Subject: Batting tee for young children

Hello,

We run baseball and softball programmes for young children, and we need a height-adjustable batting tee that stands up again by itself after a mishit. Coaches now spend half a session picking tees up. We expect to need 60,000 a year.

The base should look like home plate, so that children learn where to stand, but it may be smaller than the regulation 432 mm. The tee has to pack into a kit bag of 600 x 410 x 100 mm and weigh no more than 1.3 kg. Coaches put it up and take it down by hand, without tools.

It must hold baseballs of 73 to 75 mm and 145 g, and softballs of 89 and 97 mm and up to 200 g. At its lowest setting the ball's seat should be no higher than 600 mm. We need at least 180 mm of adjustment above that, in fixed steps of 40 mm or less. Any catch should release at 15 N or less. People lean on the pole when they put the tee together, so the height setting must hold 150 N straight down.

Low swings will hit the tee all day. Whatever the bat meets in the first 150 mm below the ball must give way and spring back. A full swing that lands lower should not break the tee. Knocked forward, toward the field, to 40 degrees, it should come upright unaided, even at full height with no ball on it.

It will be used on grass, dirt and tarmac, and will be left out in sun and rain. Grit will get into everything.

Regards,
Equipment manager, youth programmes

**Design reasoning**

**What the tee has to bear**

Four cases set the design: a 200 g softball (2 N) resting at full height; 150 N down the pole; a bat striking sideways; and a forward tilt of 40 degrees with no ball. Packing removes the pole from the base, since a standing tee cannot fit a bag 100 mm deep.

**Decisions**

1. **The plate itself rights the tee.** A rocker base is one alternative. To roll to 40 degrees within 410 mm it needs a radius of 205 / sin 40° = 319 mm, so its rim stands 75 mm off the ground, and the ball never stands still. A spring hinge under the pole is another, but it works in grit. I choose a flat, heavy rubber plate, 371 mm wide and 6 mm thick. A blow bends it or rocks it on its long front edge, and its weight pulls it down again. All edges are bevelled to a 1 mm lip.

2. **Extra weight goes into the point.** The point is farthest from the front edge, so weight there has the longest lever. The top rises from 6 mm to almost 14 mm and covers an 84 g steel triangle, 4 mm thick. The same added weight in rubber, over the same area, would stand some 20 mm taller. The steel starts 15 mm behind the crease where the wedge begins, so the fold does not work at its edge. At full height the centre of mass lies about 168 mm behind the front edge and 70 mm up. A rigid plate would therefore balance at atan(168/70) = 67 degrees.

3. **The pole is soft on top and stiff below.** A stiff pole up to the ball fails the low swing. A soft pole all the way fails the ball. My 20.5 mm stem of 90 Shore A TPU (about 20 MPa, I = 7,300 mm⁴) buckles at π²EI/4L² = 6 N, with L = 242 mm to the ball's centre. Run down to the socket, L is about 750 mm and the load drops to 0.6 N, under the ball's 2 N. So the soft stem is 203 mm long, on two stiff telescopic PP tubes. At 80 Shore A (about 9 MPa) it would buckle near 3 N, too close to the ball's weight.

4. **A push button locks the height.** A twist collar must hold 150 N by friction: at a coefficient of 0.2 that is 750 N of clamping, on wet and gritty plastic. A 6.3 mm brass button in a 6.5 mm hole holds by shape. Its mean pressure on the lower tube's wall is 150 / (6.3 x 2.05) = 11.6 MPa, under half of PP's yield at room temperature. Seven holes at 34 mm give 204 mm of travel.

5. **The button releases with a flat thumb.** Its 45 degree nose is 2.5 mm long and the wall is 2.05 mm. Pressed flush, only the nose is left in the hole, and the hole's edge cams it in as the tube slides. A V spring of 0.8 x 10 mm strip drives it. Two legs of about 60 mm and the bow give about 0.5 N/mm. Fitted 15 degrees closed, the spring starts at about 7 N, is flush near 9 N and fully in near 10 N. Stress in the bow is then about 10 N x 63 mm / 1.07 mm³ = 590 MPa, which hard spring strip bears.

6. **The tubes are extruded.** Moulded tubes need draft: half a degree a side over 292 mm opens the bore by 5 mm, and a close slide is lost. Extrusion gives one section along the length, with 0.4 mm of play on the diameter. A round rail in the lower tube runs in a groove of the middle tube and keeps the button in line with its holes. At full height 87 mm of overlap remains, so play moves the seat by 0.2 + 441 x 0.4/87 = 2.2 mm either way.

7. **A moulded foot plugs into the base.** An extruded tube has no wider end and no bead, so a 33.5 mm PP foot is moulded onto it. The socket is 32.8 mm across and 31 mm deep, so it grips by 0.7 mm, and a 0.6 mm bead clicks into a groove. Four gussets carry the pole's moment into the plate. An 8 mm drain lets out water and grit.

8. **The ball sits on a notched rim.** The cup is 35 mm across, and every ball size rests on its outer edge, about 33 mm across. Six tabs fold under a grazing bat. A half-round collar covers the middle tube's hard rim.

**How each piece is made at 60,000 a year**

- Base: EPDM, compression moulded round the steel. Everything draws upward except the shallow groove, which strips off its core.
- Ballast: mild steel, blanked and pierced in one stroke, tumbled, phosphated and dipped in bonding agent. Four holes let rubber tie through it.
- Tubes: UV-stabilised impact grade of PP, extruded, cut, turned at the mouth and drilled. The mouths are coned, to lead in the part that enters them.
- Foot: PP of the same kind, injection moulded over the tube on a mandrel.
- Stem: TPU, injection moulded over two cores that meet in the bore, each with draft.
- Lock spring: hardened strip, pierced and formed, with a 3.5 mm bend radius (over four thicknesses), then zinc flake coated.
- Lock button: brass, cold headed, blackened and riveted to the spring.

Bought in: rubber compound, plastics, steel strip and brass wire. No finished components are bought.

**Assembly**

1. Squeeze the spring and push it up the middle tube until its button springs out.
2. Wet the stem's spigot with soapy water and push it in until the collar seats and the stud catches.
3. Line up groove and rail, hold the button in, and slide the middle tube into the lower tube.
4. Try all seven heights, then pack the pole beside the base.
5. The coach pushes the pole into the socket.

**Check against the brief**

- Home plate shape: met, five-sided and 371 mm across.
- Bag: met, within 600 x 410 x 100 mm. The base is 371 mm wide, the closed pole 529 mm long, and the two together under 50 mm deep.
- Mass: met. The pieces add up to about 1.03 kg; the specification carries 1.11 kg, under the limit of 1.3 kg.
- Seat height: met, 533 to 737 mm, less 0.5 mm as the button takes the load. The lowest may be 600 mm, and the travel of 204 mm exceeds the 180 mm asked.
- Steps: met, 34 mm where 40 mm is allowed.
- Balls: the sizes fit. Carrying 200 g has a calculated factor of three against buckling; to be tested on a hot day, when TPU softens.
- Catch: met by calculation for the height button, about 9 N of the permitted 15 N to press it flush. The foot's bead is a catch too and takes a firmer pull, not shown to stay within 15 N: work it out, and reduce the bead and the 0.7 mm grip if it is over. A spring at the weak end of its scatter is lighter still, so a knock could press it more easily; if full swings do, the spring needs more preload.
- 150 N down: met by calculation at room temperature only, 11.6 MPa on average at the button's hole and an estimated 19 MPa at its edge, under PP's yield of about 25 MPa. A black tube in hot sun loses much of that yield, so the edge must be worked out hot, and the lower tube's wall thickened, and the button's nose lengthened to suit, if it falls short.
- Soft zone: length met, 197 mm above the collar against 150 mm; its life under repeated hits is to be tested.
- Full swing lower down: to be tested, and the weakest point. An estimated 34 to 44 N m on the middle tube's 1,000 mm³ section gives 34 to 44 MPa, about what PP bears in a blow. Thicker tubes would help, but add weight high up. That leaves no margin against yielding, and the lower tube is no stronger at its holes. So both tubes are of a UV-stabilised impact grade of PP. Plain PP turns brittle near freezing and after long sun; this grade stretches by tens of per cent before it breaks, and the blow asks for about 44 / 1,300 = 3.4%, or some three times that at a hole's edge. Full swings at each tube, in the cold too, must show that neither cracks nor stays bent. Before that, the walls of 2.5 and 2.05 mm must grow until the sum leaves a margin, the button's nose must stay longer than the lower tube's wall is thick, and the righting must be worked out again.
- Righting from 40 degrees: to be tested. The bending plate takes much of the margin; I estimate 0.3 to 0.4 N m left at 45 degrees.
- Put up and taken down by hand: no tools needed; push and pull forces to be tested. The 1.2 mm lead-in leaves just under 30 mm of grip.
- Weather and grit: to be tested, on grass, dirt and tarmac. The mould's supports leave four marks under the base where only the coating protects the steel; should it rust there, they must be sealed after moulding.
- 60,000 a year: the processes suit it, but the number of moulds that the base's slow cure calls for is still to be worked out. Blanked in a single row, the triangular ballast uses under half of its strip.

design.py (build123d, millimetres) builds the pieces and their assembly, and ends with product, the parts list, where each made piece names the folder of its shop programs. Its other words: bodies: what moves as one, the first standing still; joins: how the copies of a body hold; joints: a tree, each at 0 in the pose drawn; after: joints that move first; holds_by: the pair that keeps a setting, or hand, or load; flexible: thin and springy; stops: copies that meet at the end of a range; springs: their two ends; order: each copy with the way it comes from, and how far; show: about six seconds of the product at work; set: formed after fitting; comes_out: pulls right out; limbs: a latch, tab or flap that bends as part of its piece; carries: the load of its use; yearly: how many are made in a year; spec: the ratings, loads, sizes and flows of such a product; turn: leaves its place by turning; aside: pushed off its place meanwhile.

FILE: design.py
"""Self-righting youth batting tee: weighted rubber home plate, push-button telescopic pole, soft ball stem."""
from math import asin, cos, degrees, radians, sin, sqrt, tan

from build123d import *


# Base: the pole stands in the middle of the plate, whose point looks along +x
PLATE, PLATE_T, LIP, BEVEL_ANGLE, PLATE_R = 371, 6, 1, 33, 2
WEDGE_FROM, WEDGE_TO, WEDGE_H = 100, 159, 14  # the top rises into the weighted point
SOCKET_D, SOCKET_DRAFT, SOCKET_H, SOCKET_R = 48, 5.5, 35, 1.2
GUSSETS, GUSSET_R, GUSSET_TIP, GUSSET_SLOPE, GUSSET_DRAFT = 4, 2.2, 43, 40, 8
FLOOR, SOCKET_GRIP, DRAIN_D = 4, 0.7, 8  # the socket's floor, its grip on the foot and its drain
BEAD_Z, BEAD_H, BEAD_R = 12, 0.6, 3  # a bead round the foot clicks into a groove of the socket

# Ballast: a steel triangle, bonded into the point under 2 mm of rubber, well behind the crease where the plate folds
BALLAST_X, BALLAST_Z = 151, 2  # its round locating hole, which is its origin and the base's
BALLAST_L, BALLAST_BACK, BALLAST_T, BALLAST_R = 54, 36, 4, 4
KEY_D, KEYS = 6, [(-27, y) for y in (-30, -15, 15, 30)]  # rubber runs through these holes and ties the two skins together
PIN_HOLE_D, SLOT_X, SLOT_L = 6, -25, 9  # the hole and a slot locate it on two tapered pins of the mould
PIN_D, PIN_L, PIN_TAPER, REST_D, RESTS = 5.7, 3, 10, 8, [(-18, -25), (-18, 25)]  # it lies on their shoulders and on two rests

# Both tubes are extruded with an even wall; the mouth of each is rounded outside and coned inside
PLAY, RIM_R, MOUTH_LEAD, MOUTH_ANGLE = 0.4, 0.5, 0.7, 20  # sliding play on the diameter, and the lead-in
RAIL_X, RAIL_R, RAIL_PLAY, BLEND_R = 14, 2, 0.25, 0.5  # a round rail in a round groove keeps the button in line with the holes

# Lower tube
LOWER_D, LOWER_L = 31, 292
HOLES, PITCH, HOLE_D, FIRST_HOLE = 7, 34, 6.5, 72  # height holes; the button bears on the whole wall
SETTING = 5  # holes under the one that the button is in

# Foot: the tube's widened end. It is moulded onto the tube in the same black PP, not belled out of it
FOOT_D, FOOT_L, FLARE_R = 33.5, 31, 100
FLARE_TO, FLARE_WALL, RAMP_L, RAMP_LAND = 50, 0.7, 1.5, 0.2  # the flare ramps down to a fine seam
FOOT_KEY_Z = 20  # it fuses to the tube and fills a hole in it

# Middle tube
MIDDLE_D = 26.5
MIDDLE_L, WALL, GROOVE_WALL, FUNNEL_D = 325, 2.5, 2, 8
PASS_D, STUD_DOWN, STUD_HOLE_D = 6.8, 15, 7.5  # one hole passes the button, which tilts as it is pressed; the other catches the stem
END_GAP = 1  # it locks in the lowest hole before it meets the socket's floor

# Stem: z = 0 is the underside of the collar
STEM_D, STEM_L, COLLAR_D, COLLAR_H, ROOT_R = 20.5, 203, 28.5, 5.5, 2
CUP_D, CUP_H, CUP_WALL, RIM_W, SEAT_DEPTH = 35, 20, 3.5, 0.8, 1.5
NOTCHES, NOTCH_W, NOTCH_DEPTH, NOTCH_DRAFT = 6, 4, 4.5, 3
SPIGOT_L, SPIGOT_GRIP, LEAD_IN, STUD_D, STUD_RAMP = 40, 0.6, 1, 6.5, 25  # spigot and its ramped stud
STEM_BORE, STEM_WAIST_Z, CORE_DRAFT = 12, 70, 0.5  # the bore, where its two cores meet
STEM_SHORE_A = 90  # a softer stem would bow under a softball

# Spring lock: z = 0 is the button's axis
BUTTON_REACH, NOSE_R = 19.5, 1.6  # the button's 45 degree nose is longer than the lower tube's wall is thick: pressed flush, the hole's edge cams it in
BUTTON_D = HOLE_D - 0.2  # its shank, which carries the middle tube
SPARE = 0.4  # fully pressed, the nose is so far under the middle tube's face
TAIL_D, TAIL_HOLE_D, RIVET_D, RIVET_H = 3.5, 3.7, 5.2, 0.8  # the button's riveted tail
STRIP_T, STRIP_W, BEND_R, LEG_END, TOE_L, CORNER = 0.8, 10, 3.5, 7, 4, 1.5  # V spring
V_ANGLE, TOE_ANGLE, PRELOAD_ANGLE = 10, 40, 15  # it stands PRELOAD_ANGLE wider when free

# Worked out
LOWER_BORE, MIDDLE_BORE = MIDDLE_D + PLAY, MIDDLE_D - 2 * WALL
GROOVE_R = RAIL_R + RAIL_PLAY
RIDGE_R = GROOVE_R + GROOVE_WALL  # the groove's back, inside the middle tube
LEG_X = -sqrt(MIDDLE_BORE**2 - STRIP_W**2) / 2  # the edges of the front leg and of the heel lie on the bore; the heel spans the ridge
BACK_L = 2 * (-LEG_X - BEND_R - STRIP_T) / sin(radians(V_ANGLE))
LEG_L = BACK_L * cos(radians(V_ANGLE))
PRESS = round(degrees(asin((BUTTON_REACH - MIDDLE_D / 2 + SPARE) / LEG_L)), 1)  # the leg's swing that sinks the button
DOWN, TOP = -SETTING * PITCH, (HOLES - 1 - SETTING) * PITCH  # the cup at 533 and at 737
MIDDLE_Z, BUTTON_UP = FLOOR + END_GAP - DOWN, FIRST_HOLE - END_GAP + (PASS_D - HOLE_D) / 2
STEM_Z, OVERLAP = MIDDLE_Z + MIDDLE_L, FLOOR + LOWER_L - MIDDLE_Z
# The button lies on its height hole's lower edge; in use the middle tube sinks 0.5 more and hangs on it
BUTTON_Z = MIDDLE_Z + BUTTON_UP - (PASS_D - BUTTON_D) / 2
UP, OUTWARD = (Align.CENTER, Align.CENTER, Align.MIN), (Align.MIN, Align.CENTER)


def drafted(d, length):
    """Radius of a cored bore, so far from its narrow end."""
    return d / 2 + length * tan(radians(CORE_DRAFT))


def ballast_outline():
    with BuildSketch() as outline:
        Polygon((-BALLAST_BACK, -BALLAST_L), (BALLAST_L - BALLAST_BACK, 0), (-BALLAST_BACK, BALLAST_L), align=None)
        fillet(outline.vertices(), BALLAST_R)
    return outline.sketch


def make_ballast():
    with BuildPart() as ballast:
        extrude(ballast_outline(), amount=BALLAST_T)
        with BuildSketch():
            Circle(PIN_HOLE_D / 2)
            with Locations((SLOT_X, 0)):
                SlotOverall(SLOT_L, PIN_HOLE_D)
            with Locations(*KEYS):
                Circle(KEY_D / 2)
        extrude(amount=BALLAST_T, mode=Mode.SUBTRACT)
    return ballast.part


def gusset():
    """A round-backed rib that climbs from the plate to the socket."""
    slope, size = radians(GUSSET_SLOPE), GUSSET_TIP / 2
    with BuildPart() as rib:
        with BuildSketch(Plane((GUSSET_TIP, 0, PLATE_T), x_dir=(0, 1, 0), z_dir=(-cos(slope), 0, sin(slope)))) as section:
            root = GUSSET_R + size * tan(radians(GUSSET_DRAFT))
            Polygon((-GUSSET_R, 0), (-root, size), (root, size), (GUSSET_R, 0), align=None)
            fillet(section.vertices().group_by(Axis.Y)[0], GUSSET_R)
        extrude(amount=2 * size, both=True)
        split(bisect_by=Plane.XY.offset(FLOOR))
        split(bisect_by=Plane.YZ.offset(size))
    return rib.part


def base_body():
    """The base before the ballast's room is taken out. Its origin is the ballast's round pin, toward which the rubber shrinks."""
    half, high = PLATE / 2, SOCKET_H - PLATE_T
    point_h = PLATE_T + (WEDGE_H - PLATE_T) * (half - WEDGE_FROM) / (WEDGE_TO - WEDGE_FROM)
    with BuildPart() as base:
        with BuildSketch():
            Polygon((-half, -half), (0, -half), (half, 0), (0, half), (-half, half), align=None)
        extrude(amount=LIP)
        extrude(base.faces().sort_by(Axis.Z)[-1], amount=point_h, taper=90 - BEVEL_ANGLE)
        with BuildSketch(Plane.XZ):  # flat top and wedge
            Polygon((-half, PLATE_T), (WEDGE_FROM, PLATE_T), (half, point_h), (half, SOCKET_H), (-half, SOCKET_H), align=None)
        extrude(amount=half, both=True, mode=Mode.SUBTRACT)
        levels = base.edges().group_by(Axis.Z)  # underside, corners of the lip, lip, then bevels and crease
        fillet([edge for level in (levels[1], *levels[3:]) for edge in level], PLATE_R)
        with Locations((0, 0, PLATE_T)):  # socket
            Cone(SOCKET_D / 2 + high * tan(radians(SOCKET_DRAFT)), SOCKET_D / 2, high, align=UP)
        fillet(base.edges(Select.LAST).filter_by(GeomType.CIRCLE).filter_by(lambda e: e.radius > SOCKET_D / 3), SOCKET_R)
        with PolarLocations(0, GUSSETS):
            add(gusset())
        with Locations((0, 0, SOCKET_H)):
            CounterBoreHole(DRAIN_D / 2, (FOOT_D - SOCKET_GRIP) / 2, SOCKET_H - FLOOR)
        fillet(base.edges().group_by(Axis.Z)[-1].sort_by(SortBy.RADIUS)[0], SOCKET_R)  # lead-in
        with Locations((0, 0, FLOOR + BEAD_Z)):  # groove for the foot's bead
            Torus((FOOT_D - SOCKET_GRIP) / 2 + BEAD_H - BEAD_R, BEAD_R, mode=Mode.SUBTRACT)
    return base.part.moved(Location((-BALLAST_X, 0, 0)))


def pin_marks(spread=1):
    """What the mould's pins and rests take up. In the mould they stand wider apart by spread, and keep their size."""
    pins = [(0, 0), (SLOT_X * spread, 0)]
    with BuildPart() as marks:
        with Locations(*pins, *[(x * spread, y * spread) for x, y in RESTS]):
            Cylinder(REST_D / 2, BALLAST_Z, align=UP)
        with BuildSketch(Plane.XY.offset(BALLAST_Z)):
            with Locations(*pins):
                Circle(PIN_D / 2)
        extrude(amount=PIN_L, taper=PIN_TAPER)
    return marks.part


def make_base():
    with BuildPart() as base:
        add(base_body())
        with Locations((0, 0, BALLAST_Z)):
            add(make_ballast(), mode=Mode.SUBTRACT)
        add(pin_marks(), mode=Mode.SUBTRACT)
    return base.part


def grooved(d, r):
    """A circle less a round groove on its +x side."""
    with BuildSketch() as section:
        Circle(d / 2)
        with Locations((RAIL_X, 0)):
            Circle(r, mode=Mode.SUBTRACT)
        fillet(section.vertices().filter_by(lambda v: abs(v.Y) > 1), BLEND_R)
    return section.sketch


def lower_section():
    with BuildSketch() as section:
        Circle(LOWER_D / 2)
        add(grooved(LOWER_BORE, RAIL_R), mode=Mode.SUBTRACT)
    return section.sketch


def middle_section():
    with BuildSketch() as section:
        add(grooved(MIDDLE_D, GROOVE_R))
        add(grooved(MIDDLE_BORE, RIDGE_R), mode=Mode.SUBTRACT)
    return section.sketch


def mouth(d, bore):
    """What is turned off a tube's top end, which is at z = 0. The cone also ramps the rail or ridge."""
    lead = bore / 2 + MOUTH_LEAD
    with BuildPart() as swarf:
        with BuildSketch(Plane.XZ):
            Polygon((0, 0), (0, -lead / tan(radians(MOUTH_ANGLE))), (lead, 0), align=None)
            with Locations((d / 2 - RIM_R, -RIM_R)):
                Rectangle(2 * RIM_R, 2 * RIM_R, align=Align.MIN)
                Circle(RIM_R, mode=Mode.SUBTRACT)
        revolve(axis=Axis.Z)
    return swarf.part


def lower_holes():
    """Heights of the holes in the lower tube's one row: the foot's key, then the settings."""
    return [FOOT_KEY_Z, *(FIRST_HOLE + i * PITCH for i in range(HOLES))]


def make_lower_tube():
    with BuildPart() as tube:
        extrude(lower_section(), amount=LOWER_L)
        with Locations((0, 0, LOWER_L)):
            add(mouth(LOWER_D, LOWER_BORE), mode=Mode.SUBTRACT)
        with BuildSketch(Plane.YZ):
            with Locations(*[(0, z) for z in lower_holes()]):
                Circle(HOLE_D / 2)
        extrude(amount=-LOWER_D, mode=Mode.SUBTRACT)
    return tube.part


def foot_body():
    """The foot's outside: plug, bead and flare."""
    with BuildPart() as body:
        with BuildSketch(Plane.XZ) as outline:
            Polygon((0, 0), (FOOT_D / 2, 0), (FOOT_D / 2, FOOT_L), (LOWER_D / 2 + FLARE_WALL, FLARE_TO - RAMP_L),
                    (LOWER_D / 2 + RAMP_LAND, FLARE_TO), (0, FLARE_TO), align=None)
            fillet(outline.vertices().group_by(Axis.Y)[1], FLARE_R)
        revolve(axis=Axis.Z)
        with Locations((0, 0, BEAD_Z)):
            Torus(FOOT_D / 2 + BEAD_H - BEAD_R, BEAD_R)
    return body.part


def make_foot():
    with BuildPart() as foot:
        add(foot_body())
        add(make_lower_tube(), mode=Mode.SUBTRACT)
        extrude(grooved(LOWER_BORE, RAIL_R), amount=FLARE_TO, mode=Mode.SUBTRACT)
    return foot.part


def make_middle_tube():
    with BuildPart() as tube:
        extrude(middle_section(), amount=MIDDLE_L)
        with Locations((0, 0, MIDDLE_L)):
            add(mouth(MIDDLE_D, MIDDLE_BORE), mode=Mode.SUBTRACT)
        with Locations((RAIL_X, 0, 0)):  # the funnel turns the groove onto the rail
            Cone(FUNNEL_D / 2, 0, FUNNEL_D / 2, align=UP, mode=Mode.SUBTRACT)
        with BuildSketch(Plane.YZ):
            with Locations((0, BUTTON_UP)):
                Circle(PASS_D / 2)
            with Locations((0, MIDDLE_L - STUD_DOWN)):
                Circle(STUD_HOLE_D / 2)
        extrude(amount=-MIDDLE_D, mode=Mode.SUBTRACT)
    return tube.part


def stem_body():
    """The stem's outside: spigot with stud and keyway, collar, shaft and cone."""
    spigot, ramp = (MIDDLE_BORE + SPIGOT_GRIP) / 2, radians(STUD_RAMP)
    with BuildPart() as body:
        with BuildSketch(Plane.YZ):  # stud, ramped on the side that enters first
            with Locations((0, -STUD_DOWN)):
                Circle(STUD_D / 2)
        extrude(amount=-MIDDLE_D / 2)
        split(bisect_by=Plane((-spigot, 0, -STUD_DOWN - STUD_D / 2), z_dir=(cos(ramp), 0, sin(ramp))))
        with BuildSketch(Plane.XZ) as outline:
            Polygon((0, -SPIGOT_L), (spigot - LEAD_IN, -SPIGOT_L), (spigot, 4 * LEAD_IN - SPIGOT_L), (spigot, COLLAR_H / 2), (STEM_D / 2, COLLAR_H / 2),
                    (STEM_D / 2, STEM_L - CUP_H), (CUP_D / 2, STEM_L), (0, STEM_L), align=None)
            with Locations(((COLLAR_D - COLLAR_H) / 2, COLLAR_H / 2)):
                Circle(COLLAR_H / 2)
            fillet(outline.vertices().sort_by_distance((STEM_D / 2, COLLAR_H))[0], ROOT_R)  # blends over and under the collar
            fillet(outline.vertices().sort_by_distance((spigot, 0))[0], MOUTH_LEAD)
        revolve(axis=Axis.Z)
        with Locations((RAIL_X, 0, -RIDGE_R)):  # round keyway over the tube's ridge: it leads the stud to its hole, and runs out short of the collar
            Sphere(RIDGE_R, mode=Mode.SUBTRACT)
            Cylinder(RIDGE_R, SPIGOT_L, rotation=(180, 0, 0), align=UP, mode=Mode.SUBTRACT)
    return body.part


def stem_hollow():
    """The stem's bore, the ball's seat and the notches between its tabs."""
    neck = STEM_L - CUP_H
    with BuildPart() as room:
        with BuildSketch(Plane.XZ):
            Polygon((0, -SPIGOT_L), (drafted(STEM_BORE, SPIGOT_L + STEM_WAIST_Z), -SPIGOT_L), (STEM_BORE / 2, STEM_WAIST_Z), (drafted(STEM_BORE, neck - STEM_WAIST_Z), neck),
                    (CUP_D / 2 - CUP_WALL, STEM_L - SEAT_DEPTH), (CUP_D / 2 - RIM_W, STEM_L), (0, STEM_L), align=None)
        revolve(axis=Axis.Z)
        with BuildSketch(Plane.XY.offset(STEM_L - NOTCH_DEPTH)):
            with PolarLocations(STEM_D / 2, NOTCHES):
                Rectangle(CUP_D / 4, NOTCH_W, align=OUTWARD)
        extrude(amount=NOTCH_DEPTH, taper=-NOTCH_DRAFT)
    return room.part


def make_stem():
    with BuildPart() as stem:
        add(stem_body())
        add(stem_hollow(), mode=Mode.SUBTRACT)
    return stem.part


def make_lock_spring():
    x, mid = LEG_X + STRIP_T / 2, BEND_R + STRIP_T / 2
    with BuildPart() as spring:
        with BuildSketch(Plane.XZ):
            with BuildLine():
                front = Line((x, LEG_END), (x, -LEG_L))
                bow = JernArc(front @ 1, front % 1, mid, 180 - V_ANGLE)
                back = PolarLine(bow @ 1, BACK_L, direction=bow % 1)
                heel = JernArc(back @ 1, back % 1, mid, TOE_ANGLE)
                PolarLine(heel @ 1, TOE_L, direction=heel % 1)
            trace(line_width=STRIP_T)
        extrude(amount=STRIP_W / 2, both=True)
        chamfer(spring.edges().filter_by(lambda e: abs(e.length - STRIP_T) < 0.01).sort_by(Axis.Z)[-4:], CORNER)
        with BuildSketch(Plane.YZ):
            Circle(TAIL_HOLE_D / 2)
        extrude(amount=-MIDDLE_D, mode=Mode.SUBTRACT)
    return spring.part


def make_lock_button(riveted=True):
    """Along z; the shoulder that bears on the spring is at z = 0."""
    with BuildPart() as button:
        with BuildSketch(Plane.XZ):
            r, crown = BUTTON_D / 2, BUTTON_REACH + LEG_X - NOSE_R
            with BuildLine():
                tip = CenterArc((0, crown), NOSE_R, 45, 45)
                Polyline(tip @ 1, (0, 0), (r, 0), (r, crown + NOSE_R * sqrt(2) - r), tip @ 0)
            make_face()
        revolve(axis=Axis.Z)
        with BuildSketch():
            Circle(TAIL_D / 2)
        extrude(amount=-STRIP_T)
        with BuildSketch(Plane.XY.offset(-STRIP_T)):  # the head, or the length of tail that is peened into it
            Circle((RIVET_D if riveted else TAIL_D) / 2)
        extrude(amount=-RIVET_H if riveted else -RIVET_H * (RIVET_D / TAIL_D) ** 2)
    return button.part


def held_in(bore):
    """How far the button is held in while a tube of this bore slides over it."""
    return {part: [BUTTON_REACH - bore / 2 + SPARE, 0, 0] for part in ("Lock button-1", "button", "Lock spring-1")}


if __name__ == "__main__":
    assembly = Compound(children=[
        Location((BALLAST_X, 0, 0)) * make_base(),  # Base-1
        Location((BALLAST_X, 0, BALLAST_Z)) * make_ballast(),  # Ballast-1
        Location((0, 0, FLOOR)) * make_lower_tube(),  # Lower tube-1
        Location((0, 0, FLOOR)) * make_foot(),  # Foot-1
        Location((0, 0, MIDDLE_Z)) * make_middle_tube(),  # Middle tube-1
        Location((0, 0, STEM_Z)) * make_stem(),  # Stem-1
        Location((0, 0, BUTTON_Z)) * make_lock_spring(),  # Lock spring-1
        Location((LEG_X, 0, BUTTON_Z), (0, -90, 0)) * make_lock_button(),  # Lock button-1
    ])

product = {
    "name": "Self-righting batting tee",
    "yearly": 60000,
    "pieces": {
        "Base": {"folder": "base", "material": "rubber EPDM", "finish": "#35383b rubber"},
        "Ballast": {"folder": "ballast", "material": "mild steel S235", "finish": "black paint"},  # the paint is the rubber-to-metal bonding agent
        "Lower tube": {"folder": "lower_tube", "material": "PP impact grade, UV-stabilised", "finish": "black plastic"},
        "Foot": {"folder": "foot", "material": "PP impact grade, UV-stabilised", "finish": "black plastic"},
        "Middle tube": {"folder": "middle_tube", "material": "PP impact grade, UV-stabilised", "finish": "black plastic"},
        "Stem": {"folder": "stem", "material": "TPU", "shore_a": STEM_SHORE_A, "finish": "black plastic"},
        "Lock spring": {"folder": "lock_spring", "material": "spring steel", "finish": "zinc steel", "flexible": True},
        "Lock button": {"folder": "lock_button", "material": "brass C260", "finish": "blackened brass", "set": True},
    },
    "bodies": {"plate": ["Base-1", "Ballast-1"], "post": ["Lower tube-1", "Foot-1"], "top": ["Middle tube-1", "Stem-1", "Lock spring-1", "Lock button-1"]},
    "joins": [["Base-1", "Ballast-1", "overmould"], ["Foot-1", "Lower tube-1", "overmould"],
              ["Stem-1", "Middle tube-1", "snap"], ["Lock button-1", "Lock spring-1", "stake"]],
    "joints": [
        # The rubber grips the foot and its bead; a firm twist turns the pole, and a firm pull takes it out for carrying
        {"name": "pole", "type": "turn-slide", "on": "plate", "moves": "post", "at": [0, 0, FLOOR], "axis": [0, 0, 1],
         "range": {"slide": [0, SOCKET_H - FLOOR], "turn": [-180, 180]}, "comes_out": True, "holds_by": ["Foot-1", "Base-1"]},
        # The button locks seven heights from DOWN to TOP; held in past the last hole, it lets the tubes part for storage
        {"name": "height", "type": "slide", "on": "post", "moves": "top", "at": [0, 0, BUTTON_Z], "axis": [0, 0, 1], "range": [DOWN - END_GAP, OVERLAP],
         "after": {"button": PRESS}, "comes_out": True, "holds_by": ["Lock button-1", "Lower tube-1"]}],
    "stops": [{"joint": "pole.slide", "at": 0, "between": ["Lower tube-1", "Base-1"]}, {"joint": "height", "at": DOWN - END_GAP, "between": ["Middle tube-1", "Base-1"]}],
    "springs": [{"copy": "Lock spring-1", "from": ["top", [-LEG_X, 0, BUTTON_Z]], "to": ["button", [LEG_X, 0, BUTTON_Z - LEG_L]]}],
    "limbs": [
        {"name": "button", "of": "Lock spring-1", "box": [[LEG_X - 1, -STRIP_W, -LEG_L], [LEG_X + 2, STRIP_W, LEG_END + 1]],
         "at": [LEG_X, 0, BUTTON_Z - LEG_L], "axis": [0, 1, 0], "range": [0, PRESS], "with": ["Lock button-1"]},
        {"name": "mishit", "of": "Stem-1", "box": [[-CUP_D, -CUP_D, 2 * COLLAR_H], [CUP_D, CUP_D, STEM_L + 1]],
         "at": [0, 0, STEM_Z + 2 * COLLAR_H], "axis": [0, -1, 0], "range": [-60, 60]}],
    "order": [
        {"put": ["Ballast-1"]},
        {"put": ["Base-1"], "from": [0, 0, 1], "travel": WEDGE_H},  # it is moulded round the ballast, not put on
        {"group": "post", "steps": [{"put": ["Lower tube-1"]}, {"put": ["Foot-1"], "from": [0, 0, -1], "travel": FLARE_TO}]},  # likewise
        {"group": "pole", "steps": [  # the button is held in while each tube slides over it, and springs out at the hole
            {"put": ["Lock spring-1"]},
            {"put": ["Lock button-1"], "from": [-1, 0, 0], "travel": 5},
            {"put": ["Middle tube-1"], "from": [0, 0, 1], "travel": BUTTON_UP + 15, "aside": held_in(MIDDLE_BORE)},
            {"put": ["Stem-1"], "from": [0, 0, 1], "travel": SPIGOT_L + 5},  # wetted with soapy water, and pushed home by its collar
            {"put": ["@post"], "from": [0, 0, -1], "travel": OVERLAP + 5, "aside": held_in(LOWER_BORE)}]},
        {"put": ["@pole"], "from": [0, 0, 1], "travel": SOCKET_H},
    ],
    "show": [
        {"move": {"button": PRESS}, "seconds": 0.4}, {"move": {"height": DOWN}, "seconds": 1.1}, {"move": {"button": 0}, "seconds": 0.4},
        {"move": {"button": PRESS}, "seconds": 0.4}, {"move": {"height": TOP}, "seconds": 1.3}, {"move": {"button": 0}, "seconds": 0.4},
        {"move": {"mishit": 25}, "seconds": 0.3}, {"move": {"mishit": 0}, "seconds": 0.5},
        {"move": {"button": PRESS}, "seconds": 0.3}, {"move": {"height": 0}, "seconds": 0.4}, {"move": {"button": 0}, "seconds": 0.3},
    ],
    "carries": [{"on": ["Stem-1"], "newtons": 2}],  # a softball
    "spec": {"size": [PLATE, PLATE, STEM_Z + STEM_L], "grams": 1110, "loads": [{"on": "Middle tube-1", "newtons": 150, "way": [0, 0, -1]}]},
}
